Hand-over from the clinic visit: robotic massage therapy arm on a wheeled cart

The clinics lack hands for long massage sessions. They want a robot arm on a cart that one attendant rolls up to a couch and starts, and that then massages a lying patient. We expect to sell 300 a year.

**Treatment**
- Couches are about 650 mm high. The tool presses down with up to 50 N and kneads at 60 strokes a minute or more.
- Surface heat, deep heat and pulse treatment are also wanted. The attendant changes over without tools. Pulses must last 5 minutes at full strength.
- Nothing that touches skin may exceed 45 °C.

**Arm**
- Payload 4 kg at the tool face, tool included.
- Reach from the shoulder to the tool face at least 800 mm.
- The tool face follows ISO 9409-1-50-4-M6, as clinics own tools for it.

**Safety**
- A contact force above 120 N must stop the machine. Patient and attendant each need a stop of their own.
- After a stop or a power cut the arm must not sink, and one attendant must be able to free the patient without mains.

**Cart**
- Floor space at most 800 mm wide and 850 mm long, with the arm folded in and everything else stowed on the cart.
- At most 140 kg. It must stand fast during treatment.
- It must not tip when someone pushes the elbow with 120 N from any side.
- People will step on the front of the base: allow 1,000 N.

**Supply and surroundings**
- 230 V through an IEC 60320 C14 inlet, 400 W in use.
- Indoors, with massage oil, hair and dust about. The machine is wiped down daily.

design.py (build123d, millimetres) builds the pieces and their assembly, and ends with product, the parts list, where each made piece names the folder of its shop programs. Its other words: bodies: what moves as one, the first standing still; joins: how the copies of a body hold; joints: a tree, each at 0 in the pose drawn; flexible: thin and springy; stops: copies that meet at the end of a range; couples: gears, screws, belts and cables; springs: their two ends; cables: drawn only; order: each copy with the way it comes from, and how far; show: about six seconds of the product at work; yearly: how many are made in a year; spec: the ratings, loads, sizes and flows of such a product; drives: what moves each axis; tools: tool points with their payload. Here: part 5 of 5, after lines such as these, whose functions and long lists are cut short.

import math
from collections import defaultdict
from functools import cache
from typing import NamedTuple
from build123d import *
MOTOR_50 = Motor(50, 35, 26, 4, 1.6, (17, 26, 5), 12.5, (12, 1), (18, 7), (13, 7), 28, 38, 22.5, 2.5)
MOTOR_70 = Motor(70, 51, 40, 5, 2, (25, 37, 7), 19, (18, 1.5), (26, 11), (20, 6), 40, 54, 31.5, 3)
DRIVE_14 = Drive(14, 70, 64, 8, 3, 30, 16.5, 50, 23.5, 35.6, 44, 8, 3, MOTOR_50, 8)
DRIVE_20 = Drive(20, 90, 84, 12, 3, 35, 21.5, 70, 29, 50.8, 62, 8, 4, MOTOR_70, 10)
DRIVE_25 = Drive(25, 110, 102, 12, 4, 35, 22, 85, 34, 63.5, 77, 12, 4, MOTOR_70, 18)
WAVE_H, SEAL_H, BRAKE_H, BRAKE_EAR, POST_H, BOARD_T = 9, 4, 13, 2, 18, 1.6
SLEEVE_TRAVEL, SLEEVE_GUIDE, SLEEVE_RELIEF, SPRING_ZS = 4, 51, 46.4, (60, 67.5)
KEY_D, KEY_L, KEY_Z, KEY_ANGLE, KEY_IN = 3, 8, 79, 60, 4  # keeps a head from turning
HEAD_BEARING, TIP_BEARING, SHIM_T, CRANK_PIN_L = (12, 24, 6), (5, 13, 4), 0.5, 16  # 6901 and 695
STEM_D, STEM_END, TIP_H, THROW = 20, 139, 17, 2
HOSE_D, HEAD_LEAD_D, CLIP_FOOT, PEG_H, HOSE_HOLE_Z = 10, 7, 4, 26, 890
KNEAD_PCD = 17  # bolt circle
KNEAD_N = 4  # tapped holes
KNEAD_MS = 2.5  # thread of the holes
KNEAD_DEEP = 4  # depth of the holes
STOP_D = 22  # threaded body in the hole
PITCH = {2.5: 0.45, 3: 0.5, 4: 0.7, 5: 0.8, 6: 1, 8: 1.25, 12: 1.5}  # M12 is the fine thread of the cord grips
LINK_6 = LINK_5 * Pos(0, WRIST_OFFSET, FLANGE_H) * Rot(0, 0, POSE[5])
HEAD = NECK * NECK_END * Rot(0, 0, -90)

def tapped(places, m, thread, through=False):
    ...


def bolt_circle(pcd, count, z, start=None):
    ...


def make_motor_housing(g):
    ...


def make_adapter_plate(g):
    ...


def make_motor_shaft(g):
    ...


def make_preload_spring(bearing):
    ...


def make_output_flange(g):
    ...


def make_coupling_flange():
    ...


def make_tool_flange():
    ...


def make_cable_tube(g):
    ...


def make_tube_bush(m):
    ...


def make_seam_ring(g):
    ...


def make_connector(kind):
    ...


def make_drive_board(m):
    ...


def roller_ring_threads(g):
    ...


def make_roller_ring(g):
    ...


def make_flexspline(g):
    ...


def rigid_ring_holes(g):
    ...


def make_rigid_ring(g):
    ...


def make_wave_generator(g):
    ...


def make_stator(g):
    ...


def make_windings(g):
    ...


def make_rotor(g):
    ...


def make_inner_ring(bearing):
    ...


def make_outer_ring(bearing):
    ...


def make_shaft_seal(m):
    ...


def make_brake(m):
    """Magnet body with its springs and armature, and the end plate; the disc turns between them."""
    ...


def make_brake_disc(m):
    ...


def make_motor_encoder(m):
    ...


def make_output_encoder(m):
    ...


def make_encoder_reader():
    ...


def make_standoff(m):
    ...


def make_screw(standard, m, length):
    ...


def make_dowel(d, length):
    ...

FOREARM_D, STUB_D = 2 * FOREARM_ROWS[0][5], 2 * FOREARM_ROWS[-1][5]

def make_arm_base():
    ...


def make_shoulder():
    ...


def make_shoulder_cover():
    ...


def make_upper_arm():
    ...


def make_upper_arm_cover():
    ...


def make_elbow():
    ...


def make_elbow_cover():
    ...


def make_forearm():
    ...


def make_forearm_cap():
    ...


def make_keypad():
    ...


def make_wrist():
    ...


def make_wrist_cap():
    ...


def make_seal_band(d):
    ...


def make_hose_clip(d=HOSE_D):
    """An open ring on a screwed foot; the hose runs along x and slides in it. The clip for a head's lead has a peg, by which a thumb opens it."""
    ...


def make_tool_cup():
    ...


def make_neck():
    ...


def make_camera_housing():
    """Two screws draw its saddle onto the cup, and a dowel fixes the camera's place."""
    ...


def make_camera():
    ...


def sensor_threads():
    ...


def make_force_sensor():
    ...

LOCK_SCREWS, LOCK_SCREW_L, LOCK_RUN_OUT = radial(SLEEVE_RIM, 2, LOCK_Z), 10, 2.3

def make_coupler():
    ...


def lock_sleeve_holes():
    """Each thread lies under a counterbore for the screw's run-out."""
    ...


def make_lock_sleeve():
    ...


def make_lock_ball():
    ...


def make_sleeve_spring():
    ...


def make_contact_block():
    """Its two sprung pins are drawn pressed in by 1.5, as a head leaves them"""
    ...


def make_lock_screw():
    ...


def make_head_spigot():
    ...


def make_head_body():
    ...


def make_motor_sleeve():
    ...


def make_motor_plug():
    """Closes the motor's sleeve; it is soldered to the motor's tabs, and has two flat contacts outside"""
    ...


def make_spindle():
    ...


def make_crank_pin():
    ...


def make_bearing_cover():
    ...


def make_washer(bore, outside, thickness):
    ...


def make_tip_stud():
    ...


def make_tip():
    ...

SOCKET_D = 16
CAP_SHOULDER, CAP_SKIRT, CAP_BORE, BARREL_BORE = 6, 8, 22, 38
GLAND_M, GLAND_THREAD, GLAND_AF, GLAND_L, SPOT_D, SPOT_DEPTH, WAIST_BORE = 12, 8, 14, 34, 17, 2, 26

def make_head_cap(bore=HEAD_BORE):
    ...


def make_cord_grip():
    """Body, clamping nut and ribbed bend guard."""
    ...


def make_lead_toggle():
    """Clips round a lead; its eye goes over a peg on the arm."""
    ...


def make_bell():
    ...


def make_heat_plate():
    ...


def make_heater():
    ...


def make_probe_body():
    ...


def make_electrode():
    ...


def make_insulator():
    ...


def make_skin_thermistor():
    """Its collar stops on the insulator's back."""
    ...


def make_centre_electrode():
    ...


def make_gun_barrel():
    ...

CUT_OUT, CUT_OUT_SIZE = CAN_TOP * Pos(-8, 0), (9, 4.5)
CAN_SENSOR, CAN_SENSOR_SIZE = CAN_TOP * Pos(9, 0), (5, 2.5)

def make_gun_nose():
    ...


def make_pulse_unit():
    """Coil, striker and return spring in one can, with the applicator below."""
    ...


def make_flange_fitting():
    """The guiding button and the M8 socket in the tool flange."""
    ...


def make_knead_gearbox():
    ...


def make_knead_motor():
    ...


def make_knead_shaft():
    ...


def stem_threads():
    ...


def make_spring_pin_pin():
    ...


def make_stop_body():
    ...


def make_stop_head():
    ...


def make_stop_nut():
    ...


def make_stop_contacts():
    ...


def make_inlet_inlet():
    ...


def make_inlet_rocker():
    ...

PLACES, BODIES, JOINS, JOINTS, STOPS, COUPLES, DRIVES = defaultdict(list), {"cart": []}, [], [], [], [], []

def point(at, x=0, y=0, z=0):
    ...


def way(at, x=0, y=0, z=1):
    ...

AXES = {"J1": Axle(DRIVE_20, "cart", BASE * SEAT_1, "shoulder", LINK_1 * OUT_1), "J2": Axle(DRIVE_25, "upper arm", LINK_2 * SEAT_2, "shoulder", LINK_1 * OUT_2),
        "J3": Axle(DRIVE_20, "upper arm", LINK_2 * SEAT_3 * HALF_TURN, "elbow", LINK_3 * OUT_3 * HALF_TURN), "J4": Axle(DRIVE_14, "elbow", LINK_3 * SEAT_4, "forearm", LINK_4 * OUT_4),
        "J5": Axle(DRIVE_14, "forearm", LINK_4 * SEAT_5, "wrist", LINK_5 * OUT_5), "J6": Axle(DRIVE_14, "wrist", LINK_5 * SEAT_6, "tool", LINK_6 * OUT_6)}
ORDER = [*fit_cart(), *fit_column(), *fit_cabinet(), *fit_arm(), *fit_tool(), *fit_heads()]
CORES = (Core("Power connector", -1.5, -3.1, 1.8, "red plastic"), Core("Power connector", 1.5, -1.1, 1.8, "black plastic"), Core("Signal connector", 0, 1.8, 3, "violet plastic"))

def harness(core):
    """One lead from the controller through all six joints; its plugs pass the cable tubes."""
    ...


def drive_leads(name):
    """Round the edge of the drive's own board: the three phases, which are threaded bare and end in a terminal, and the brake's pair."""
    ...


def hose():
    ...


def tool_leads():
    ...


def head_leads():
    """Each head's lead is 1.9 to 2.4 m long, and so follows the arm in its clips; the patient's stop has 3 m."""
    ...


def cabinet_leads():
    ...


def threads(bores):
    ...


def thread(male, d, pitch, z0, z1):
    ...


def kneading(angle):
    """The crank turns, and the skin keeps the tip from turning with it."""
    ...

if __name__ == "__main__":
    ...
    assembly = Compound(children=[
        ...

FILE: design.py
        *[at * make_inlet_inlet() for at in PLACES["Mains inlet"]],  # Mains inlet
        *[at * make_inlet_rocker() for at in PLACES["Mains switch"]],  # Mains switch
        *[at * make_stop_body() for at in PLACES["Stop button body"]],  # Stop button body
        *[at * make_stop_head() for at in PLACES["Stop button head"]],  # Stop button head
        *[at * make_stop_nut() for at in PLACES["Stop button nut"]],  # Stop button nut
        *[at * make_stop_contacts() for at in PLACES["Stop button contacts"]],  # Stop button contacts
        *[at * make_arm_base() for at in PLACES["Arm base"]],  # Arm base
        *[at * make_shoulder() for at in PLACES["Shoulder"]],  # Shoulder
        *[at * make_upper_arm() for at in PLACES["Upper arm"]],  # Upper arm
        *[at * make_upper_arm_cover() for at in PLACES["Upper arm cover"]],  # Upper arm cover
        *[at * make_elbow() for at in PLACES["Elbow"]],  # Elbow
        *[at * make_forearm() for at in PLACES["Forearm"]],  # Forearm
        *[at * make_wrist() for at in PLACES["Wrist"]],  # Wrist
        *[at * make_shoulder_cover() for at in PLACES["Shoulder cover"]],  # Shoulder cover
        *[at * make_elbow_cover() for at in PLACES["Elbow cover"]],  # Elbow cover
        *[at * make_forearm_cap() for at in PLACES["Forearm cap"]],  # Forearm cap
        *[at * make_wrist_cap() for at in PLACES["Wrist cap"]],  # Wrist cap
        *[at * make_seal_band(FOREARM_D) for at in PLACES["Forearm band"]],  # Forearm band
        *[at * make_seal_band(STUB_D) for at in PLACES["Wrist band"]],  # Wrist band
        *[at * make_hose_clip() for at in PLACES["Hose clip"]],  # Hose clip
        *[at * make_hose_clip(HEAD_LEAD_D) for at in PLACES["Lead clip"]],  # Lead clip
        *[at * make_keypad() for at in PLACES["Keypad"]],  # Keypad
        *[at * make_flange_fitting() for at in PLACES["Guiding button"]],  # Guiding button
        *[at * make_flange_fitting() for at in PLACES["Tool socket"]],  # Tool socket
        *[at * make_motor_housing(DRIVE_25) for at in PLACES["Motor housing 25"]],  # Motor housing 25
        *[at * make_adapter_plate(DRIVE_25) for at in PLACES["Adapter plate 25"]],  # Adapter plate 25
        *[at * make_motor_shaft(DRIVE_25) for at in PLACES["Motor shaft 25"]],  # Motor shaft 25
        *[at * make_cable_tube(DRIVE_25) for at in PLACES["Cable tube 25"]],  # Cable tube 25
        *[at * make_seam_ring(DRIVE_25) for at in PLACES["Seam ring 25"]],  # Seam ring 25
        *[at * make_output_flange(DRIVE_25) for at in PLACES["Output flange 25"]],  # Output flange 25
        *[at * make_roller_ring(DRIVE_25) for at in PLACES["Roller ring 25"]],  # Roller ring 25
        *[at * make_flexspline(DRIVE_25) for at in PLACES["Flexspline 25"]],  # Flexspline 25
        *[at * make_rigid_ring(DRIVE_25) for at in PLACES["Rigid ring 25"]],  # Rigid ring 25
        *[at * make_wave_generator(DRIVE_25) for at in PLACES["Wave generator 25"]],  # Wave generator 25
        *[at * make_stator(DRIVE_25) for at in PLACES["Stator 25"]],  # Stator 25
        *[at * make_windings(DRIVE_25) for at in PLACES["Windings 25"]],  # Windings 25
        *[at * make_rotor(DRIVE_25) for at in PLACES["Rotor 25"]],  # Rotor 25
        *[at * make_motor_housing(DRIVE_20) for at in PLACES["Motor housing 20"]],  # Motor housing 20
        *[at * make_adapter_plate(DRIVE_20) for at in PLACES["Adapter plate 20"]],  # Adapter plate 20
        *[at * make_motor_shaft(DRIVE_20) for at in PLACES["Motor shaft 20"]],  # Motor shaft 20
        *[at * make_cable_tube(DRIVE_20) for at in PLACES["Cable tube 20"]],  # Cable tube 20
        *[at * make_seam_ring(DRIVE_20) for at in PLACES["Seam ring 20"]],  # Seam ring 20
        *[at * make_output_flange(DRIVE_20) for at in PLACES["Output flange 20"]],  # Output flange 20
        *[at * make_roller_ring(DRIVE_20) for at in PLACES["Roller ring 20"]],  # Roller ring 20
        *[at * make_flexspline(DRIVE_20) for at in PLACES["Flexspline 20"]],  # Flexspline 20
        *[at * make_rigid_ring(DRIVE_20) for at in PLACES["Rigid ring 20"]],  # Rigid ring 20
        *[at * make_wave_generator(DRIVE_20) for at in PLACES["Wave generator 20"]],  # Wave generator 20
        *[at * make_stator(DRIVE_20) for at in PLACES["Stator 20"]],  # Stator 20
        *[at * make_windings(DRIVE_20) for at in PLACES["Windings 20"]],  # Windings 20
        *[at * make_rotor(DRIVE_20) for at in PLACES["Rotor 20"]],  # Rotor 20
        *[at * make_motor_housing(DRIVE_14) for at in PLACES["Motor housing 14"]],  # Motor housing 14
        *[at * make_adapter_plate(DRIVE_14) for at in PLACES["Adapter plate 14"]],  # Adapter plate 14
        *[at * make_motor_shaft(DRIVE_14) for at in PLACES["Motor shaft 14"]],  # Motor shaft 14
        *[at * make_cable_tube(DRIVE_14) for at in PLACES["Cable tube 14"]],  # Cable tube 14
        *[at * make_seam_ring(DRIVE_14) for at in PLACES["Seam ring 14"]],  # Seam ring 14
        *[at * make_output_flange(DRIVE_14) for at in PLACES["Output flange 14"]],  # Output flange 14
        *[at * make_roller_ring(DRIVE_14) for at in PLACES["Roller ring 14"]],  # Roller ring 14
        *[at * make_flexspline(DRIVE_14) for at in PLACES["Flexspline 14"]],  # Flexspline 14
        *[at * make_rigid_ring(DRIVE_14) for at in PLACES["Rigid ring 14"]],  # Rigid ring 14
        *[at * make_wave_generator(DRIVE_14) for at in PLACES["Wave generator 14"]],  # Wave generator 14
        *[at * make_stator(DRIVE_14) for at in PLACES["Stator 14"]],  # Stator 14
        *[at * make_windings(DRIVE_14) for at in PLACES["Windings 14"]],  # Windings 14
        *[at * make_rotor(DRIVE_14) for at in PLACES["Rotor 14"]],  # Rotor 14
        *[at * make_coupling_flange() for at in PLACES["Coupling flange"]],  # Coupling flange
        *[at * make_tool_flange() for at in PLACES["Tool flange"]],  # Tool flange
        *[at * make_drive_board(MOTOR_70) for at in PLACES["Drive board 70"]],  # Drive board 70
        *[at * make_inner_ring(MOTOR_70.bearing) for at in PLACES["Bearing 6805 inner ring"]],  # Bearing 6805 inner ring
        *[at * make_outer_ring(MOTOR_70.bearing) for at in PLACES["Bearing 6805 outer ring"]],  # Bearing 6805 outer ring
        *[at * make_preload_spring(MOTOR_70.bearing) for at in PLACES["Preload spring 70"]],  # Preload spring 70
        *[at * make_shaft_seal(MOTOR_70) for at in PLACES["Shaft seal 70"]],  # Shaft seal 70
        *[at * make_tube_bush(MOTOR_70) for at in PLACES["Tube bush 70"]],  # Tube bush 70
        *[at * make_brake(MOTOR_70) for at in PLACES["Brake 70"]],  # Brake 70
        *[at * make_brake_disc(MOTOR_70) for at in PLACES["Brake disc 70"]],  # Brake disc 70
        *[at * make_motor_encoder(MOTOR_70) for at in PLACES["Motor encoder ring 70"]],  # Motor encoder ring 70
        *[at * make_output_encoder(MOTOR_70) for at in PLACES["Output encoder ring 70"]],  # Output encoder ring 70
        *[at * make_standoff(MOTOR_70) for at in PLACES["Standoff 70"]],  # Standoff 70
        *[at * make_drive_board(MOTOR_50) for at in PLACES["Drive board 50"]],  # Drive board 50
        *[at * make_inner_ring(MOTOR_50.bearing) for at in PLACES["Bearing 6803 inner ring"]],  # Bearing 6803 inner ring
        *[at * make_outer_ring(MOTOR_50.bearing) for at in PLACES["Bearing 6803 outer ring"]],  # Bearing 6803 outer ring
        *[at * make_preload_spring(MOTOR_50.bearing) for at in PLACES["Preload spring 50"]],  # Preload spring 50
        *[at * make_shaft_seal(MOTOR_50) for at in PLACES["Shaft seal 50"]],  # Shaft seal 50
        *[at * make_tube_bush(MOTOR_50) for at in PLACES["Tube bush 50"]],  # Tube bush 50
        *[at * make_brake(MOTOR_50) for at in PLACES["Brake 50"]],  # Brake 50
        *[at * make_brake_disc(MOTOR_50) for at in PLACES["Brake disc 50"]],  # Brake disc 50
        *[at * make_motor_encoder(MOTOR_50) for at in PLACES["Motor encoder ring 50"]],  # Motor encoder ring 50
        *[at * make_output_encoder(MOTOR_50) for at in PLACES["Output encoder ring 50"]],  # Output encoder ring 50
        *[at * make_standoff(MOTOR_50) for at in PLACES["Standoff 50"]],  # Standoff 50
        *[at * make_encoder_reader() for at in PLACES["Encoder reader"]],  # Encoder reader
        *[at * make_connector("Power connector") for at in PLACES["Power connector"]],  # Power connector
        *[at * make_connector("Signal connector") for at in PLACES["Signal connector"]],  # Signal connector
        *[at * make_connector("Signal connector") for at in PLACES["Bus terminator"]],  # Bus terminator
        *[at * make_connector("Brake connector") for at in PLACES["Brake connector"]],  # Brake connector
        *[at * make_tool_cup() for at in PLACES["Tool cup"]],  # Tool cup
        *[at * make_neck() for at in PLACES["Neck"]],  # Neck
        *[at * make_camera_housing() for at in PLACES["Camera housing"]],  # Camera housing
        *[at * make_camera() for at in PLACES["Camera"]],  # Camera
        *[at * make_force_sensor() for at in PLACES["Force sensor"]],  # Force sensor
        *[at * make_coupler() for at in PLACES["Coupler"]],  # Coupler
        *[at * make_lock_sleeve() for at in PLACES["Lock sleeve"]],  # Lock sleeve
        *[at * make_lock_screw() for at in PLACES["Lock screw"]],  # Lock screw
        *[at * make_lock_ball() for at in PLACES["Lock ball"]],  # Lock ball
        *[at * make_sleeve_spring() for at in PLACES["Sleeve spring"]],  # Sleeve spring
        *[at * make_contact_block() for at in PLACES["Contact block"]],  # Contact block
        *[at * make_head_body() for at in PLACES["Head body"]],  # Head body
        *[at * make_head_spigot() for at in PLACES["Head spigot"]],  # Head spigot
        *[at * make_motor_sleeve() for at in PLACES["Motor sleeve"]],  # Motor sleeve
        *[at * make_spindle() for at in PLACES["Spindle"]],  # Spindle
        *[at * make_bearing_cover() for at in PLACES["Bearing cover"]],  # Bearing cover
        *[at * make_crank_pin() for at in PLACES["Crank pin"]],  # Crank pin
        *[at * make_washer(5.1, 7.4, SHIM_T) for at in PLACES["Shim ring"]],  # Shim ring
        *[at * make_tip_stud() for at in PLACES["Tip stud"]],  # Tip stud
        *[at * make_motor_plug() for at in PLACES["Motor plug"]],  # Motor plug
        *[at * make_tip() for at in PLACES["Tip"]],  # Tip
        *[at * make_knead_gearbox() for at in PLACES["Head gearbox"]],  # Head gearbox
        *[at * make_knead_motor() for at in PLACES["Head motor"]],  # Head motor
        *[at * make_knead_shaft() for at in PLACES["Head motor shaft"]],  # Head motor shaft
        *[at * make_inner_ring(HEAD_BEARING) for at in PLACES["Bearing 6901 inner ring"]],  # Bearing 6901 inner ring
        *[at * make_outer_ring(HEAD_BEARING) for at in PLACES["Bearing 6901 outer ring"]],  # Bearing 6901 outer ring
        *[at * make_inner_ring(TIP_BEARING) for at in PLACES["Bearing 695 inner ring"]],  # Bearing 695 inner ring
        *[at * make_outer_ring(TIP_BEARING) for at in PLACES["Bearing 695 outer ring"]],  # Bearing 695 outer ring
        *[at * make_head_cap() for at in PLACES["Head cap"]],  # Head cap
        *[at * make_bell() for at in PLACES["Bell"]],  # Bell
        *[at * make_heat_plate() for at in PLACES["Heat plate"]],  # Heat plate
        *[at * make_heater() for at in PLACES["Heater"]],  # Heater
        *[at * make_probe_body() for at in PLACES["Probe body"]],  # Probe body
        *[at * make_electrode() for at in PLACES["Electrode"]],  # Electrode
        *[at * make_insulator() for at in PLACES["Insulator"]],  # Insulator
        *[at * make_centre_electrode() for at in PLACES["Centre electrode"]],  # Centre electrode
        *[at * make_skin_thermistor() for at in PLACES["Skin thermistor"]],  # Skin thermistor
        *[at * make_gun_barrel() for at in PLACES["Gun barrel"]],  # Gun barrel
        *[at * make_gun_nose() for at in PLACES["Gun nose"]],  # Gun nose
        *[at * make_head_cap(BARREL_BORE) for at in PLACES["Gun cap"]],  # Gun cap
        *[at * make_pulse_unit() for at in PLACES["Pulse unit"]],  # Pulse unit
        *[at * make_dowel(*CUT_OUT_SIZE) for at in PLACES["Thermal cut-out"]],  # Thermal cut-out
        *[at * make_dowel(*CAN_SENSOR_SIZE) for at in PLACES["Coil thermistor"]],  # Coil thermistor
        *[at * make_cord_grip() for at in PLACES["Cord grip"]],  # Cord grip
        *[at * make_lead_toggle() for at in PLACES["Lead toggle"]],  # Lead toggle
        *[at * make_screw("ISO4762", 2.5, 6) for at in PLACES["Screw M2.5x6"]],  # Screw M2.5x6
        *[at * make_screw("ISO4762", 3, 6) for at in PLACES["Screw M3x6"]],  # Screw M3x6
        *[at * make_screw("ISO4762", 3, 10) for at in PLACES["Screw M3x10"]],  # Screw M3x10
        *[at * make_screw("ISO4762", 3, 12) for at in PLACES["Screw M3x12"]],  # Screw M3x12
        *[at * make_screw("ISO4762", 3, 30) for at in PLACES["Screw M3x30"]],  # Screw M3x30
        *[at * make_screw("ISO4762", 3, 35) for at in PLACES["Screw M3x35"]],  # Screw M3x35
        *[at * make_screw("ISO4762", 4, 12) for at in PLACES["Screw M4x12"]],  # Screw M4x12
        *[at * make_screw("ISO4762", 4, 16) for at in PLACES["Screw M4x16"]],  # Screw M4x16
        *[at * make_screw("ISO4762", 4, 20) for at in PLACES["Screw M4x20"]],  # Screw M4x20
        *[at * make_screw("ISO4762", 4, 35) for at in PLACES["Screw M4x35"]],  # Screw M4x35
        *[at * make_screw("ISO4762", 6, 16) for at in PLACES["Screw M6x16"]],  # Screw M6x16
        *[at * make_screw("ISO4762", 6, 25) for at in PLACES["Screw M6x25"]],  # Screw M6x25
        *[at * make_screw("ISO4762", 8, 30) for at in PLACES["Screw M8x30"]],  # Screw M8x30
        *[at * make_screw("ISO7380", 3, 8) for at in PLACES["Button screw M3x8"]],  # Button screw M3x8
        *[at * make_screw("ISO7380", 4, 8) for at in PLACES["Button screw M4x8"]],  # Button screw M4x8
        *[at * make_screw("ISO7380", 4, 10) for at in PLACES["Button screw M4x10"]],  # Button screw M4x10
        *[at * make_screw("ISO7380", 4, 12) for at in PLACES["Button screw M4x12"]],  # Button screw M4x12
        *[at * make_screw("ISO7380", 4, 16) for at in PLACES["Button screw M4x16"]],  # Button screw M4x16
        *[at * make_screw("ISO10642", 2.5, 12) for at in PLACES["Countersunk screw M2.5x12"]],  # Countersunk screw M2.5x12
        *[at * make_screw("ISO10642", 3, 10) for at in PLACES["Countersunk screw M3x10"]],  # Countersunk screw M3x10
        *[at * make_screw("ISO10642", 4, 10) for at in PLACES["Countersunk screw M4x10"]],  # Countersunk screw M4x10
        *[at * make_screw("ISO10642", 4, 12) for at in PLACES["Countersunk screw M4x12"]],  # Countersunk screw M4x12
        *[at * make_screw("ISO10642", 8, 100) for at in PLACES["Countersunk screw M8x100"]],  # Countersunk screw M8x100
        *[at * make_screw("ISO4026", 3, 4) for at in PLACES["Set screw M3x4"]],  # Set screw M3x4
        *[at * make_screw("TAPPING", 4.8, 9.5) for at in PLACES["Fan screw"]],  # Fan screw
        *[at * make_screw("TAPPING", 4.8, 32) for at in PLACES["Plinth screw"]],  # Plinth screw
        *[at * make_dowel(KEY_D, KEY_L) for at in PLACES["Dowel 3x8"]],  # Dowel 3x8
        *[at * make_dowel(6, 14) for at in PLACES["Dowel 6x14"]],  # Dowel 6x14
        *[at * make_spring_pin_pin() for at in PLACES["Spring pin 3x20"]],  # Spring pin 3x20
    ])

product = {
    "name": "Robotic massage therapy arm on its cart",
    "yearly": 300,
    "pieces": {
        "Chassis plate": {"folder": "chassis_plate", "material": "mild steel S235", "finish": "dark grey paint"},
        "Skirt": {"folder": "skirt", "material": "mild steel S235", "finish": "dark grey paint"},
        "Post": {"folder": "post", "material": "mild steel S235", "finish": "dark grey paint"},
        "Arm plate": {"folder": "arm_plate", "material": "mild steel S235", "finish": "dark grey paint"},
        "Former": {"folder": "former", "material": "mild steel S235", "finish": "dark grey paint"},
        "Spacer": {"folder": "spacer", "material": "mild steel S235", "finish": "dark grey paint"},
        "Castor head": {"bought": "twin-wheel castor 75, stem 28 x 50, central lock of wheels and swivel with detent, for a 12 mm hexagon rod, 150 kg", "material": "zinc steel", "finish": "zinc steel", "grams": 218, "threads": threads(stem_threads())},
        "Castor cam": {"bought": "twin-wheel castor 75, stem 28 x 50, central lock of wheels and swivel with detent, for a 12 mm hexagon rod, 150 kg", "material": "steel", "finish": "steel", "grams": 15},
        "Castor body": {"bought": "twin-wheel castor 75, stem 28 x 50, central lock of wheels and swivel with detent, for a 12 mm hexagon rod, 150 kg", "material": "aluminium", "finish": "dark grey paint", "grams": 175},
        "Castor wheel": {"bought": "twin-wheel castor 75, stem 28 x 50, central lock of wheels and swivel with detent, for a 12 mm hexagon rod, 150 kg", "material": "PA6", "finish": "dark grey plastic", "grams": 51},
        "Castor pedal": {"bought": "pedal for central-lock castors, 110 long, for a 12 mm hexagon rod", "material": "aluminium", "finish": "dark grey paint", "grams": 120},
        "Lock rod": {"folder": "lock_rod", "material": "steel C45", "finish": "zinc steel"},
        "Plinth": {"folder": "plinth", "material": "ABS", "finish": "white paint"},
        "Step plate": {"folder": "step_plate", "material": "ABS", "finish": "white paint"},
        "Column front": {"folder": "column_front", "material": "ABS", "finish": "white paint"},
        "Column rear": {"folder": "column_rear", "material": "ABS", "finish": "white paint"},
        "Column cap": {"folder": "column_cap", "material": "ABS", "finish": "white paint"},
        "Front block": {"folder": "front_block", "material": "PETG", "finish": "white plastic"},
        "Rear block": {"folder": "rear_block", "material": "PETG", "finish": "white plastic"},
        "Trim ring": {"folder": "trim_ring", "material": "aluminium 6061-T6", "finish": "aluminium"},
        "Status light": {"bought": "LED status light module 24 V 0.5 W, 46 x 20", "material": "PC", "finish": "white plastic", "grams": 8},
        "Cabinet front": {"folder": "cabinet_front", "material": "aluminium 5052-H32", "finish": "white paint"},
        "Left side": {"folder": "left_side", "material": "aluminium 5052-H32", "finish": "#6b707c paint"},
        "Right side": {"folder": "right_side", "material": "aluminium 5052-H32", "finish": "#6b707c paint"},
        "Back panel": {"folder": "back_panel", "material": "aluminium 5052-H32", "finish": "white paint"},
        "Mounting plate": {"folder": "mounting_plate", "material": "aluminium 6061-T6", "finish": "aluminium"},
        "Handle": {"folder": "handle", "material": "aluminium 6061-T6", "finish": "white paint"},
        "Tray mat": {"folder": "tray_mat", "material": "silicone", "finish": "#b4b6b4 plastic"},
        "Left rail": {"folder": "left_rail", "material": "ABS", "finish": "white plastic"},
        "Right rail": {"folder": "right_rail", "material": "ABS", "finish": "white plastic"},
        "Holder": {"folder": "holder", "material": "ABS", "finish": "white paint"},
        "Holster": {"folder": "holster", "material": "PETG", "finish": "white plastic"},
        "Supply 48 V": {"bought": "enclosed power supply 230 V to 48 V 12.5 A, 600 W", "material": "aluminium", "finish": "aluminium", "grams": 1400},
        "Supply 24 V": {"bought": "enclosed power supply 230 V to 24 V 8.4 A, 200 W", "material": "aluminium", "finish": "aluminium", "grams": 470},
        "Safety relay": {"bought": "two-channel safety relay 24 V with 30 A DC contactor", "material": "aluminium", "finish": "yellow plastic", "grams": 450},
        "Therapy driver": {"bought": "therapy generator module 24 V 80 W: pulse, radio frequency, heater and 12 V outputs; three thermistor inputs, each with its own cut-off", "material": "aluminium", "finish": "grey paint", "grams": 450},
        "Arm controller": {"bought": "robot motion controller 48 V 30 A, CAN, with braking resistor", "material": "aluminium", "finish": "black paint", "grams": 1100},
        "Computer": {"bought": "fanless industrial computer 24 V 25 W with radio, USB and a 24 V sensor port", "material": "aluminium", "finish": "dark grey paint", "grams": 950},
        "Release battery": {"bought": "battery module 25.2 V 2.5 Ah, seven 18650 cells, with charger for 24 V, protection board, thermistor and 2 A fuse", "material": "ABS", "finish": "blue plastic", "grams": 380},
        "Force monitor": {"bought": "safety limit switch for strain gauge bridges, 24 V 2 W, with bridge supply and wire-break detection, two opening contacts", "material": "PA6", "finish": "yellow plastic", "grams": 110},
        "Inrush limiter": {"bought": "inrush current limiter 230 V 10 A: 22 ohm with thermal fuse, bridged by a relay after 0.3 s", "material": "PA6", "finish": "grey plastic", "grams": 60},
        "Transformer": {"bought": "toroidal isolating transformer 230 V to 230 V, 750 VA, potted centre, with thermal fuse", "material": "steel and copper", "finish": "black plastic", "grams": 5800},
        "Transformer pad": {"bought": "rubber pad for toroidal transformers, 110 x 2", "material": "rubber", "finish": "black rubber", "grams": 24},
        "Transformer disc": {"bought": "mounting disc for toroidal transformers, 110 x 2, for M8", "material": "zinc steel", "finish": "zinc steel", "grams": 148},
        "Duct bush": {"bought": "cable bush for a 25 mm hole", "material": "PA6", "finish": "black plastic", "grams": 1},
        "Lead bush": {"bought": "insulating bush 5 x 4.2 x 6.5", "material": "PA6", "finish": "white plastic", "grams": 0.05},
        "Keypad bush": {"bought": "insulating bush 8 x 7.2 x 6.5", "material": "PA6", "finish": "white plastic", "grams": 0.08},
        "Toothed washer": {"bought": "serrated lock washer DIN 6798 A 4.3", "material": "spring steel", "finish": "zinc steel", "grams": 0.2},
        "Cup bush": {"bought": "cable bush for a 12 mm hole", "material": "PA6", "finish": "black plastic", "grams": 0.2},
        "Hose grip": {"bought": "clamping strain relief for a 10 mm cable, in a 14 mm hole", "material": "PA6", "finish": "white plastic", "grams": 1.5},
        "Clinch nut": {"bought": "CLINCH M4"},
        "Earth stud": {"bought": "STUD M4x10"},
        "Nut M4": {"bought": "ISO4032 M4"},
        "Lock nut M8": {"bought": "ISO7040 M8"},
        "Washer M6": {"bought": "ISO7089 M6"},
        "Magnet": {"bought": "MAGNET 8x4"},
        "Earth tag": {"bought": "ring terminal M4 for the earth wire", "material": "copper", "finish": "tin", "grams": 0.7},
        "Head socket": {"bought": "push-pull panel socket M16, 6 pins, 5 A", "material": "brass", "finish": "nickel", "grams": 14, "threads": [thread(True, SOCKET_D, 1, -20, 0)]},
        "Power button": {"bought": "panel push button M16, 24 V 1 A", "material": "PC", "finish": "white plastic", "grams": 12, "threads": [thread(True, SOCKET_D, 1, -20, 0)]},
        "Panel nut": {"bought": "panel nut M16 x 1", "material": "brass", "finish": "nickel", "grams": 3, "threads": [thread(False, SOCKET_D, 1, -3, 0)]},
        "Head plug": {"bought": "push-pull cable plug, 6 pins, 5 A", "material": "brass", "finish": "nickel", "grams": 25},
        "Pendant grip": {"bought": "hand-held emergency stop, 32 mm head, twist release, 2 NC, with a hold-to-run key, 1 NO, 24 V 3 A", "material": "PA6", "finish": "yellow plastic", "grams": 110},
        "Pendant button": {"bought": "hand-held emergency stop, 32 mm head, twist release, 2 NC, with a hold-to-run key, 1 NO, 24 V 3 A", "material": "PA6", "finish": "red plastic", "grams": 10},
        "Pendant socket": {"bought": "push-pull panel socket M16, 8 pins, 3 A", "material": "brass", "finish": "nickel", "grams": 14, "threads": [thread(True, SOCKET_D, 1, -20, 0)]},
        "Pendant plug": {"bought": "push-pull cable plug, 8 pins, 3 A", "material": "brass", "finish": "nickel", "grams": 25},
        "Fan frame": {"bought": "axial fan 80 x 80 x 25, 24 V, 64 m3/h", "material": "pbt, glass-filled", "finish": "black plastic", "grams": 43.5},
        "Fan rotor": {"bought": "axial fan 80 x 80 x 25, 24 V, 64 m3/h", "material": "pbt, glass-filled", "finish": "dark grey plastic", "grams": 30},
        "Mains inlet": {"bought": "IEC appliance inlet with switch and fuse, C14, 10 A, snap-in, 2 mm", "material": "pa6", "finish": "black plastic", "grams": 27},
        "Mains switch": {"bought": "IEC appliance inlet with switch and fuse, C14, 10 A, snap-in, 2 mm", "material": "pc", "finish": "red plastic", "grams": 1.5},
        "Stop button body": {"bought": "emergency stop button 22 mm, 40 mm head, twist release, 2 NC", "material": "pa6", "finish": "black plastic", "grams": 14, "threads": [thread(True, STOP_D, 1.5, -13, -0.5)]},
        "Stop button head": {"bought": "emergency stop button 22 mm, 40 mm head, twist release, 2 NC", "material": "pa6", "finish": "red plastic", "grams": 14},
        "Stop button nut": {"bought": "emergency stop button 22 mm, 40 mm head, twist release, 2 NC", "material": "pa6", "finish": "grey plastic", "grams": 4, "threads": [thread(False, STOP_D, 1.5, -8.1, -2)]},
        "Stop button contacts": {"bought": "emergency stop button 22 mm, 40 mm head, twist release, 2 NC", "material": "pa6", "finish": "grey plastic", "grams": 28},
        "Arm base": {"folder": "arm_base", "material": "aluminium A356", "finish": "white paint"},
        "Shoulder": {"folder": "shoulder", "material": "aluminium A356", "finish": "white paint"},
        "Upper arm": {"folder": "upper_arm", "material": "aluminium A356", "finish": "white paint"},
        "Upper arm cover": {"folder": "upper_arm_cover", "material": "aluminium A356", "finish": "white paint"},
        "Elbow": {"folder": "elbow", "material": "aluminium A356", "finish": "white paint"},
        "Forearm": {"folder": "forearm", "material": "aluminium A356", "finish": "white paint"},
        "Wrist": {"folder": "wrist", "material": "aluminium A356", "finish": "white paint"},
        "Shoulder cover": {"folder": "shoulder_cover", "material": "ABS", "finish": "white paint"},
        "Elbow cover": {"folder": "elbow_cover", "material": "ABS", "finish": "white paint"},
        "Forearm cap": {"folder": "forearm_cap", "material": "ABS", "finish": "white paint"},
        "Wrist cap": {"folder": "wrist_cap", "material": "aluminium 6061-T6", "finish": "white paint"},
        "Forearm band": {"folder": "forearm_band", "material": "silicone", "finish": "#e4e4e6 plastic", "flexible": True},
        "Wrist band": {"folder": "wrist_band", "material": "silicone", "finish": "white plastic", "flexible": True},
        "Hose clip": {"folder": "hose_clip", "material": "PETG", "finish": "white plastic"},
        "Lead clip": {"folder": "lead_clip", "material": "PETG", "finish": "white plastic"},
        "Keypad": {"bought": "membrane keypad, three keys, 24 V", "material": "PET", "finish": "#dcdcde plastic", "grams": 2},
        "Guiding button": {"bought": "miniature push button 8 mm, 24 V", "material": "PA6", "finish": "black plastic", "grams": 3},
        "Tool socket": {"bought": "sensor socket 8 mm, 4 pins, 48 V 1.5 A", "material": "brass", "finish": "nickel", "grams": 5},
        "Motor housing 25": {"folder": "motor_housing_25", "material": "aluminium 6061-T6", "finish": "aluminium"},
        "Adapter plate 25": {"folder": "adapter_plate_25", "material": "aluminium 6061-T6", "finish": "aluminium"},
        "Motor shaft 25": {"folder": "motor_shaft_25", "material": "steel C45", "finish": "steel"},
        "Cable tube 25": {"folder": "cable_tube_25", "material": "aluminium 6061-T6", "finish": "aluminium"},
        "Seam ring 25": {"folder": "seam_ring_25", "material": "felt", "finish": "#c8c8cc felt"},
        "Output flange 25": {"folder": "output_flange_25", "material": "aluminium 6061-T6", "finish": "aluminium"},
        "Roller ring 25": {"bought": "strain wave reducer 25, high-torque hat type with crossed roller bearing, 100 to 1, 87 N m", "material": "alloy steel", "finish": "grey steel", "grams": 590, "threads": threads(roller_ring_threads(DRIVE_25))},
        "Flexspline 25": {"bought": "strain wave reducer 25, high-torque hat type with crossed roller bearing, 100 to 1, 87 N m", "material": "alloy steel", "finish": "bright steel", "grams": 110},
        "Rigid ring 25": {"bought": "strain wave reducer 25, high-torque hat type with crossed roller bearing, 100 to 1, 87 N m", "material": "alloy steel", "finish": "steel", "grams": 560, "threads": threads(rigid_ring_holes(DRIVE_25))},
        "Wave generator 25": {"bought": "strain wave reducer 25, high-torque hat type with crossed roller bearing, 100 to 1, 87 N m", "material": "alloy steel", "finish": "blackened steel", "grams": 120},
        "Stator 25": {"bought": "frameless torque motor 70 x 18, bore 40, 1.25 N m, 48 V", "material": "laminated silicon steel", "finish": "steel", "grams": 161},
        "Windings 25": {"bought": "frameless torque motor 70 x 18, bore 40, 1.25 N m, 48 V", "material": "copper, potted", "finish": "copper", "grams": 110},
        "Rotor 25": {"bought": "frameless torque motor 70 x 18, bore 40, 1.25 N m, 48 V", "material": "steel ring with neodymium magnets", "finish": "nickel", "grams": 112},
        "Motor housing 20": {"folder": "motor_housing_20", "material": "aluminium 6061-T6", "finish": "aluminium"},
        "Adapter plate 20": {"folder": "adapter_plate_20", "material": "aluminium 6061-T6", "finish": "aluminium"},
        "Motor shaft 20": {"folder": "motor_shaft_20", "material": "steel C45", "finish": "steel"},
        "Cable tube 20": {"folder": "cable_tube_20", "material": "aluminium 6061-T6", "finish": "aluminium"},
        "Seam ring 20": {"folder": "seam_ring_20", "material": "felt", "finish": "#c8c8cc felt"},
        "Output flange 20": {"folder": "output_flange_20", "material": "aluminium 6061-T6", "finish": "aluminium"},
        "Roller ring 20": {"bought": "strain wave reducer 20, high-torque hat type with crossed roller bearing, 100 to 1, 52 N m", "material": "alloy steel", "finish": "grey steel", "grams": 350, "threads": threads(roller_ring_threads(DRIVE_20))},
        "Flexspline 20": {"bought": "strain wave reducer 20, high-torque hat type with crossed roller bearing, 100 to 1, 52 N m", "material": "alloy steel", "finish": "bright steel", "grams": 70},
        "Rigid ring 20": {"bought": "strain wave reducer 20, high-torque hat type with crossed roller bearing, 100 to 1, 52 N m", "material": "alloy steel", "finish": "steel", "grams": 350, "threads": threads(rigid_ring_holes(DRIVE_20))},
        "Wave generator 20": {"bought": "strain wave reducer 20, high-torque hat type with crossed roller bearing, 100 to 1, 52 N m", "material": "alloy steel", "finish": "blackened steel", "grams": 80},
        "Stator 20": {"bought": "frameless torque motor 70 x 10, bore 40, 0.75 N m, 48 V", "material": "laminated silicon steel", "finish": "steel", "grams": 89},
        "Windings 20": {"bought": "frameless torque motor 70 x 10, bore 40, 0.75 N m, 48 V", "material": "copper, potted", "finish": "copper", "grams": 100},
        "Rotor 20": {"bought": "frameless torque motor 70 x 10, bore 40, 0.75 N m, 48 V", "material": "steel ring with neodymium magnets", "finish": "nickel", "grams": 72},
        "Motor housing 14": {"folder": "motor_housing_14", "material": "aluminium 6061-T6", "finish": "aluminium"},
        "Adapter plate 14": {"folder": "adapter_plate_14", "material": "aluminium 6061-T6", "finish": "aluminium"},
        "Motor shaft 14": {"folder": "motor_shaft_14", "material": "steel C45", "finish": "steel"},
        "Cable tube 14": {"folder": "cable_tube_14", "material": "aluminium 6061-T6", "finish": "aluminium"},
        "Seam ring 14": {"folder": "seam_ring_14", "material": "felt", "finish": "#c8c8cc felt"},
        "Output flange 14": {"folder": "output_flange_14", "material": "aluminium 6061-T6", "finish": "aluminium"},
        "Roller ring 14": {"bought": "strain wave reducer 14, high-torque hat type with crossed roller bearing, 100 to 1, 10 N m", "material": "alloy steel", "finish": "grey steel", "grams": 190, "threads": threads(roller_ring_threads(DRIVE_14))},
        "Flexspline 14": {"bought": "strain wave reducer 14, high-torque hat type with crossed roller bearing, 100 to 1, 10 N m", "material": "alloy steel", "finish": "bright steel", "grams": 35},
        "Rigid ring 14": {"bought": "strain wave reducer 14, high-torque hat type with crossed roller bearing, 100 to 1, 10 N m", "material": "alloy steel", "finish": "steel", "grams": 150, "threads": threads(rigid_ring_holes(DRIVE_14))},
        "Wave generator 14": {"bought": "strain wave reducer 14, high-torque hat type with crossed roller bearing, 100 to 1, 10 N m", "material": "alloy steel", "finish": "blackened steel", "grams": 28},
        "Stator 14": {"bought": "frameless torque motor 50 x 8, bore 26, 0.25 N m, 48 V", "material": "laminated silicon steel", "finish": "steel", "grams": 40},
        "Windings 14": {"bought": "frameless torque motor 50 x 8, bore 26, 0.25 N m, 48 V", "material": "copper, potted", "finish": "copper", "grams": 43},
        "Rotor 14": {"bought": "frameless torque motor 50 x 8, bore 26, 0.25 N m, 48 V", "material": "steel ring with neodymium magnets", "finish": "nickel", "grams": 32},
        "Coupling flange": {"folder": "coupling_flange", "material": "aluminium 6061-T6", "finish": "aluminium"},
        "Tool flange": {"folder": "tool_flange", "material": "aluminium 6061-T6", "finish": "aluminium"},
        "Drive board 70": {"folder": "drive_board_70", "material": "FR4", "finish": "green"},
        "Bearing 6805 inner ring": {"bought": "BEARING 6805"},
        "Bearing 6805 outer ring": {"bought": "BEARING 6805"},
        "Preload spring 70": {"bought": "wave washer for bearing 6805, free height 2", "material": "spring steel", "finish": "steel", "grams": 0.5},
        "Shaft seal 70": {"bought": "shaft seal 30 x 40 x 4", "material": "rubber NBR", "finish": "black rubber", "grams": 3},
        "Tube bush 70": {"bought": "dry-running polymer plain bush 18 x 20 x 6", "material": "POM", "finish": "yellow plastic", "grams": 0.5},
        "Brake 70": {"bought": "spring-applied hollow-shaft brake 1.5 N m, 24 V", "material": "steel", "finish": "blackened steel", "grams": 190},
        "Brake disc 70": {"bought": "spring-applied hollow-shaft brake 1.5 N m, 24 V", "material": "steel", "finish": "steel", "grams": 31},
        "Motor encoder ring 70": {"bought": "magnetic encoder ring for the motor, bore 23", "material": "steel and ferrite", "finish": "dark grey", "grams": 18},
        "Output encoder ring 70": {"bought": "absolute magnetic encoder ring, bore 18", "material": "steel and ferrite", "finish": "dark grey", "grams": 5},
        "Standoff 70": {"bought": "hexagon standoff M3 x 18, male and female", "material": "brass", "finish": "brass", "grams": 3, "threads": [thread(True, 3, PITCH[3], 0, -8), thread(False, 3, PITCH[3], POST_H, POST_H - 7)]},
        "Drive board 50": {"folder": "drive_board_50", "material": "FR4", "finish": "green"},
        "Bearing 6803 inner ring": {"bought": "BEARING 6803"},
        "Bearing 6803 outer ring": {"bought": "BEARING 6803"},
        "Preload spring 50": {"bought": "wave washer for bearing 6803, free height 2", "material": "spring steel", "finish": "steel", "grams": 0.5},
        "Shaft seal 50": {"bought": "shaft seal 22 x 28 x 4", "material": "rubber NBR", "finish": "black rubber", "grams": 3},
        "Tube bush 50": {"bought": "dry-running polymer plain bush 12 x 13 x 7", "material": "POM", "finish": "yellow plastic", "grams": 0.2},
        "Brake 50": {"bought": "spring-applied hollow-shaft brake 0.4 N m, 24 V", "material": "steel", "finish": "blackened steel", "grams": 80},
        "Brake disc 50": {"bought": "spring-applied hollow-shaft brake 0.4 N m, 24 V", "material": "steel", "finish": "steel", "grams": 13},
        "Motor encoder ring 50": {"bought": "magnetic encoder ring for the motor, bore 15", "material": "steel and ferrite", "finish": "dark grey", "grams": 12},
        "Output encoder ring 50": {"bought": "absolute magnetic encoder ring, bore 12", "material": "steel and ferrite", "finish": "dark grey", "grams": 3},
        "Standoff 50": {"bought": "hexagon standoff M2.5 x 18, male and female", "material": "brass", "finish": "brass", "grams": 3, "threads": [thread(True, 2.5, PITCH[2.5], 0, -8), thread(False, 2.5, PITCH[2.5], POST_H, POST_H - 7)]},
        "Encoder reader": {"bought": "two-track magnetic encoder reader 3.3 V, SPI, surface mount", "material": "FR4", "finish": "black plastic", "grams": 0.14},
        "Power connector": {"bought": "keyed latching board socket and plug, 2 poles, 3 mm pitch, 8.5 A", "material": "PA6", "finish": "black plastic", "grams": 1.1},
        "Signal connector": {"bought": "keyed latching board socket and plug, 4 poles, 1.25 mm pitch, 1 A", "material": "PA6", "finish": "white plastic", "grams": 0.3},
        "Bus terminator": {"bought": "board socket, 4 poles, 1.25 mm pitch, with 120 ohm CAN terminating plug", "material": "PA6", "finish": "white plastic", "grams": 0.3},
        "Brake connector": {"bought": "keyed board socket and plug, 2 poles, 2 mm pitch, 2 A", "material": "PA6", "finish": "white plastic", "grams": 0.25},
        "Tool cup": {"folder": "tool_cup", "material": "aluminium 6061-T6", "finish": "white paint"},
        "Neck": {"folder": "neck", "material": "aluminium A356", "finish": "white paint"},
        "Camera housing": {"folder": "camera_housing", "material": "ABS", "finish": "white paint"},
        "Camera": {"bought": "depth camera module, USB, 5 V 2 W", "material": "aluminium", "finish": "black plastic", "grams": 25},
        "Force sensor": {"bought": "six-axis force sensor 76 x 26, 200 N, 24 V, with a second channel of passive bridges on its own lead", "material": "aluminium", "finish": "steel", "grams": 280, "threads": threads(sensor_threads())},
        "Coupler": {"folder": "coupler", "material": "aluminium 7075-T6", "finish": "aluminium"},
        "Lock sleeve": {"folder": "lock_sleeve", "material": "stainless steel 420", "finish": "stainless steel", "threads": threads(lock_sleeve_holes())},
        "Lock screw": {"folder": "lock_screw", "material": "stainless steel 303", "finish": "stainless steel", "threads": [thread(True, 4, PITCH[4], 3 - LOCK_SCREW_L, -1.5)]},
        "Lock ball": {"bought": "BALL 7"},
        "Sleeve spring": {"bought": "crest-to-crest wave spring 50 x 43, free length 18, solid length 2, 1.5 N/mm", "material": "spring steel", "finish": "steel", "grams": 6},
        "Contact block": {"bought": "spring-pin connector, 2 poles, 10 mm pitch, 3 A, 2.5 mm stroke", "material": "PA6", "finish": "black plastic", "grams": 3},
        "Head body": {"folder": "head_body", "material": "aluminium 6061-T6", "finish": "white paint"},
        "Head spigot": {"folder": "head_spigot", "material": "stainless steel 420", "finish": "stainless steel"},
        "Motor sleeve": {"folder": "motor_sleeve", "material": "aluminium 6061-T6", "finish": "aluminium"},
        "Spindle": {"folder": "spindle", "material": "stainless steel 303", "finish": "stainless steel"},
        "Bearing cover": {"folder": "bearing_cover", "material": "aluminium 6061-T6", "finish": "aluminium"},
        "Crank pin": {"folder": "crank_pin", "material": "stainless steel 303", "finish": "stainless steel"},

        "Shim ring": {"bought": "inner ring spacer for 5 mm bearings, 0.5 thick", "material": "stainless steel", "finish": "stainless steel", "grams": 0.09},
        "Tip stud": {"folder": "tip_stud", "material": "stainless steel 303", "finish": "stainless steel"},
        "Motor plug": {"bought": "flat contact plate for spring pins, 2 poles, 10 mm pitch, 3 A", "material": "PA6", "finish": "black plastic", "grams": 3},
        "Tip": {"folder": "tip", "material": "silicone", "finish": "#d9d9de plastic"},
        "Head gearbox": {"bought": "planetary gear motor 22 mm, 12 V, 90 rpm, 0.25 N m", "material": "steel and zinc", "finish": "steel", "grams": 32.5, "threads": threads(tapped(bolt_circle(KNEAD_PCD, KNEAD_N, 0), KNEAD_MS, KNEAD_DEEP))},
        "Head motor": {"bought": "planetary gear motor 22 mm, 12 V, 90 rpm, 0.25 N m", "material": "zinc steel", "finish": "grey zinc steel", "grams": 48},
        "Head motor shaft": {"bought": "planetary gear motor 22 mm, 12 V, 90 rpm, 0.25 N m", "material": "steel C45", "finish": "steel", "grams": 2},
        "Bearing 6901 inner ring": {"bought": "BEARING 6901"},
        "Bearing 6901 outer ring": {"bought": "BEARING 6901"},
        "Bearing 695 inner ring": {"bought": "BEARING 695"},
        "Bearing 695 outer ring": {"bought": "BEARING 695"},
        "Head cap": {"folder": "head_cap", "material": "stainless steel 420", "finish": "stainless steel"},
        "Bell": {"folder": "bell", "material": "PC", "finish": "white plastic"},
        "Heat plate": {"folder": "heat_plate", "material": "aluminium 6061-T6", "finish": "aluminium"},
        "Heater": {"bought": "PTC heating disc 24 V 20 W with thermostat that opens at 40 +-2 C, and thermal fuse", "material": "aluminium", "finish": "aluminium", "grams": 25},
        "Probe body": {"folder": "probe_body", "material": "PC", "finish": "white plastic"},
        "Electrode": {"folder": "electrode", "material": "stainless steel 303", "finish": "stainless steel"},
        "Insulator": {"folder": "insulator", "material": "PC", "finish": "white plastic"},
        "Centre electrode": {"folder": "centre_electrode", "material": "stainless steel 303", "finish": "stainless steel"},
        "Skin thermistor": {"bought": "NTC thermistor probe 10 kohm, insulated, 1.6 x 10, response 1 s", "material": "epoxy", "finish": "black plastic", "grams": 0.05},
        "Gun barrel": {"folder": "gun_barrel", "material": "aluminium 6061-T6", "finish": "#4a86d8 paint"},
        "Gun nose": {"folder": "gun_nose", "material": "aluminium 6061-T6", "finish": "black anodised aluminium"},
        "Gun cap": {"folder": "gun_cap", "material": "stainless steel 420", "finish": "black paint"},
        "Pulse unit": {"bought": "impact solenoid 24 V 30 W with striker, return spring and applicator", "material": "steel", "finish": "blackened steel", "grams": 420},
        "Thermal cut-out": {"bought": "bimetal thermal cut-out, opens at 42 +-2 C, 24 V 4 A, insulated, 9 x 4.5", "material": "steel", "finish": "steel", "grams": 1.5},
        "Coil thermistor": {"bought": "NTC thermistor 10 kohm for surfaces, 5 x 2.5", "material": "ceramic", "finish": "black", "grams": 0.15},
        "Cord grip": {"bought": "cable gland M12 x 1.5 with bend guard, clamps 3.5 to 7 mm", "material": "PA6", "finish": "light grey plastic", "grams": 3, "threads": [thread(True, GLAND_M, PITCH[GLAND_M], -GLAND_THREAD, 0)]},
        "Lead toggle": {"bought": "cable clip with eye, for a 7 mm cable", "material": "PA6", "finish": "white plastic", "grams": 0.9},
        "Screw M2.5x6": {"bought": "ISO4762 M2.5x6"},
        "Screw M3x6": {"bought": "ISO4762 M3x6"},
        "Screw M3x10": {"bought": "ISO4762 M3x10"},
        "Screw M3x12": {"bought": "ISO4762 M3x12"},
        "Screw M3x30": {"bought": "ISO4762 M3x30"},
        "Screw M3x35": {"bought": "ISO4762 M3x35"},
        "Screw M4x12": {"bought": "ISO4762 M4x12"},
        "Screw M4x16": {"bought": "ISO4762 M4x16"},
        "Screw M4x20": {"bought": "ISO4762 M4x20"},
        "Screw M4x35": {"bought": "ISO4762 M4x35"},
        "Screw M6x16": {"bought": "ISO4762 M6x16"},
        "Screw M6x25": {"bought": "ISO4762 M6x25"},
        "Screw M8x30": {"bought": "ISO4762 M8x30"},
        "Button screw M3x8": {"bought": "ISO7380 M3x8"},
        "Button screw M4x8": {"bought": "ISO7380 M4x8"},
        "Button screw M4x10": {"bought": "ISO7380 M4x10"},
        "Button screw M4x12": {"bought": "ISO7380 M4x12"},
        "Button screw M4x16": {"bought": "ISO7380 M4x16"},
        "Countersunk screw M2.5x12": {"bought": "ISO10642 M2.5x12"},
        "Countersunk screw M3x10": {"bought": "ISO10642 M3x10"},
        "Countersunk screw M4x10": {"bought": "ISO10642 M4x10"},
        "Countersunk screw M4x12": {"bought": "ISO10642 M4x12"},
        "Countersunk screw M8x100": {"bought": "ISO10642 M8x100"},
        "Set screw M3x4": {"bought": "ISO4026 M3x4"},
        "Fan screw": {"bought": "TAPPING 4.8x9.5"},
        "Plinth screw": {"bought": "TAPPING 4.8x32"},
        "Dowel 3x8": {"bought": "ISO2338 3x8"},
        "Dowel 6x14": {"bought": "ISO2338 6x14"},
        "Spring pin 3x20": {"bought": "slotted spring pin ISO 8752 3 x 20, heavy duty, 6.32 kN", "material": "spring steel", "finish": "blackened steel", "grams": 0.7},
    },
    "bodies": BODIES,
    "joins": JOINS,
    # The ranges are each axis's own; the controller keeps the arm clear of itself and the cart, and the hose from winding up
    "joints": JOINTS,
    "stops": STOPS,
    "springs": [{"copy": "Sleeve spring-1", "from": ["tool", point(HEAD, z=SPRING_ZS[0])], "to": ["lock sleeve", point(HEAD, z=SPRING_ZS[1])]}],
    "couples": COUPLES,
    "drives": DRIVES,
    # The 4 kg are the arm's rating at the flange, and include the 2 kg of tool that are drawn
    "tools": [{"on": "Tool flange-1", "at": point(LINK_6), "payload_kg": 4}],
    # Mains 230 V: inlet with switch and T4A fuses > inrush limiter (14 A peak, under 3 A2s) > isolating transformer > both supplies. The detachable cord is left out.
    # Earth: inlet > its own screw on the bare mounting plate, which carries the supplies and is screwed to the frame; a green lead to a stud on each panel.
    # 48 V, 12.5 A: supply > contactor of the safety relay > arm controller with braking resistor, limited to 8 A > red and black, 0.75 mm2, on 8.5 A plugs from board to board.
    # 24 V, 8.4 A, of which 6 A are drawn: supply > safety relay, force monitor, controller's logic, computer, fans and the battery's charger;
    #   through the relay's second contact > therapy driver > one head at a time.
    # Each joint: its drive board feeds the motor (orange; 3 A peak in the wrist; 5 A, and 10 A for a second, in J1 to J3) and the brake (blue, 48 V pulsed to 24 V),
    #   and carries the reader of both encoder rings. The violet cable holds CAN, ended by 120 ohms in the controller and at J6, and the release line.
    #   Keypad on J5's board; guiding button and, behind a 1 A fuse, the tool socket on J6's.
    # The patient's stop, the attendant's stop and the force monitor lie in series (yellow, two channels) > safety relay, which drops the 48 V and the therapy driver;
    #   the brakes close and the head stops. The monitor has the unswitched 24 V; it feeds and reads the force sensor's second channel by a yellow lead of its own,
    #   so it sees the force at power-up and after a stop. It is open above 100 N, and on a broken wire.
    # Release, 25 V, 2 A: battery > key of the patient's stop > release line > logic and brake of the three wrist boards, not their bridges. The large boards only pass the line on:
    #   J1 to J3 stay braked and bear the arm. After a stop or without mains, one hand holds the key and the other swings the tool off the patient; then the cart is rolled away.
    # The hose is a sheath round four leads: head motor (red) > therapy driver; camera (black) and the force sensor's first channel with its 24 V (grey) > computer;
    #   second channel (yellow) > force monitor. The status light hangs on the controller.
    # Thermistors (white pairs, in the heads' six-core leads) > therapy driver. Either skin thermistor cuts the radio frequency at 42 C, as does a broken or shorted one;
    #   the coil thermistor slows the pulses to stay under 39 C, and behind it the cut-out opens the coil's feed at 42 C, give or take 2.
    # Cables of 3 mm and more, but for the earth, have two or more cores in one sheath
    "cables": [*(lead for core in CORES for lead in harness(core)), *(lead for name in AXES for lead in drive_leads(name)),
               hose(), *tool_leads(), *head_leads(), *cabinet_leads()],
    "order": ORDER,
    "show": [
        {"move": kneading(540), "seconds": 1, "steady": True},
        {"move": {"J1": 35, "J2": -2, "J3": -3, "J4": -24, "J5": 20, "J6": 35, **kneading(1240)}, "seconds": 1.3},
        {"move": {"J1": 49, "J2": 14, "J3": -24, "J4": -9, "J5": 44, "J6": 70, **kneading(1940)}, "seconds": 1.3},
        {"move": kneading(2370), "seconds": 0.8, "steady": True},
        {"move": {"J1": 10, "J2": -28, "J3": 14, "J4": 20, "J5": -15, "J6": -110}, "seconds": 2.4},
        {"move": {"J1": 0, "J2": 0, "J3": 0, "J4": 0, "J5": 0, "J6": 0}, "seconds": 1.5}],
    "spec": {"grams": 122000, "volts": 230, "watts": 400, "hot": {"Heater-1": 42}, "loads": [{"on": "Tip-1", "newtons": 50, "way": way(HEAD, z=-1), "at": point(HEAD, THROW, 0, STEM_END + TIP_H)}]},
}
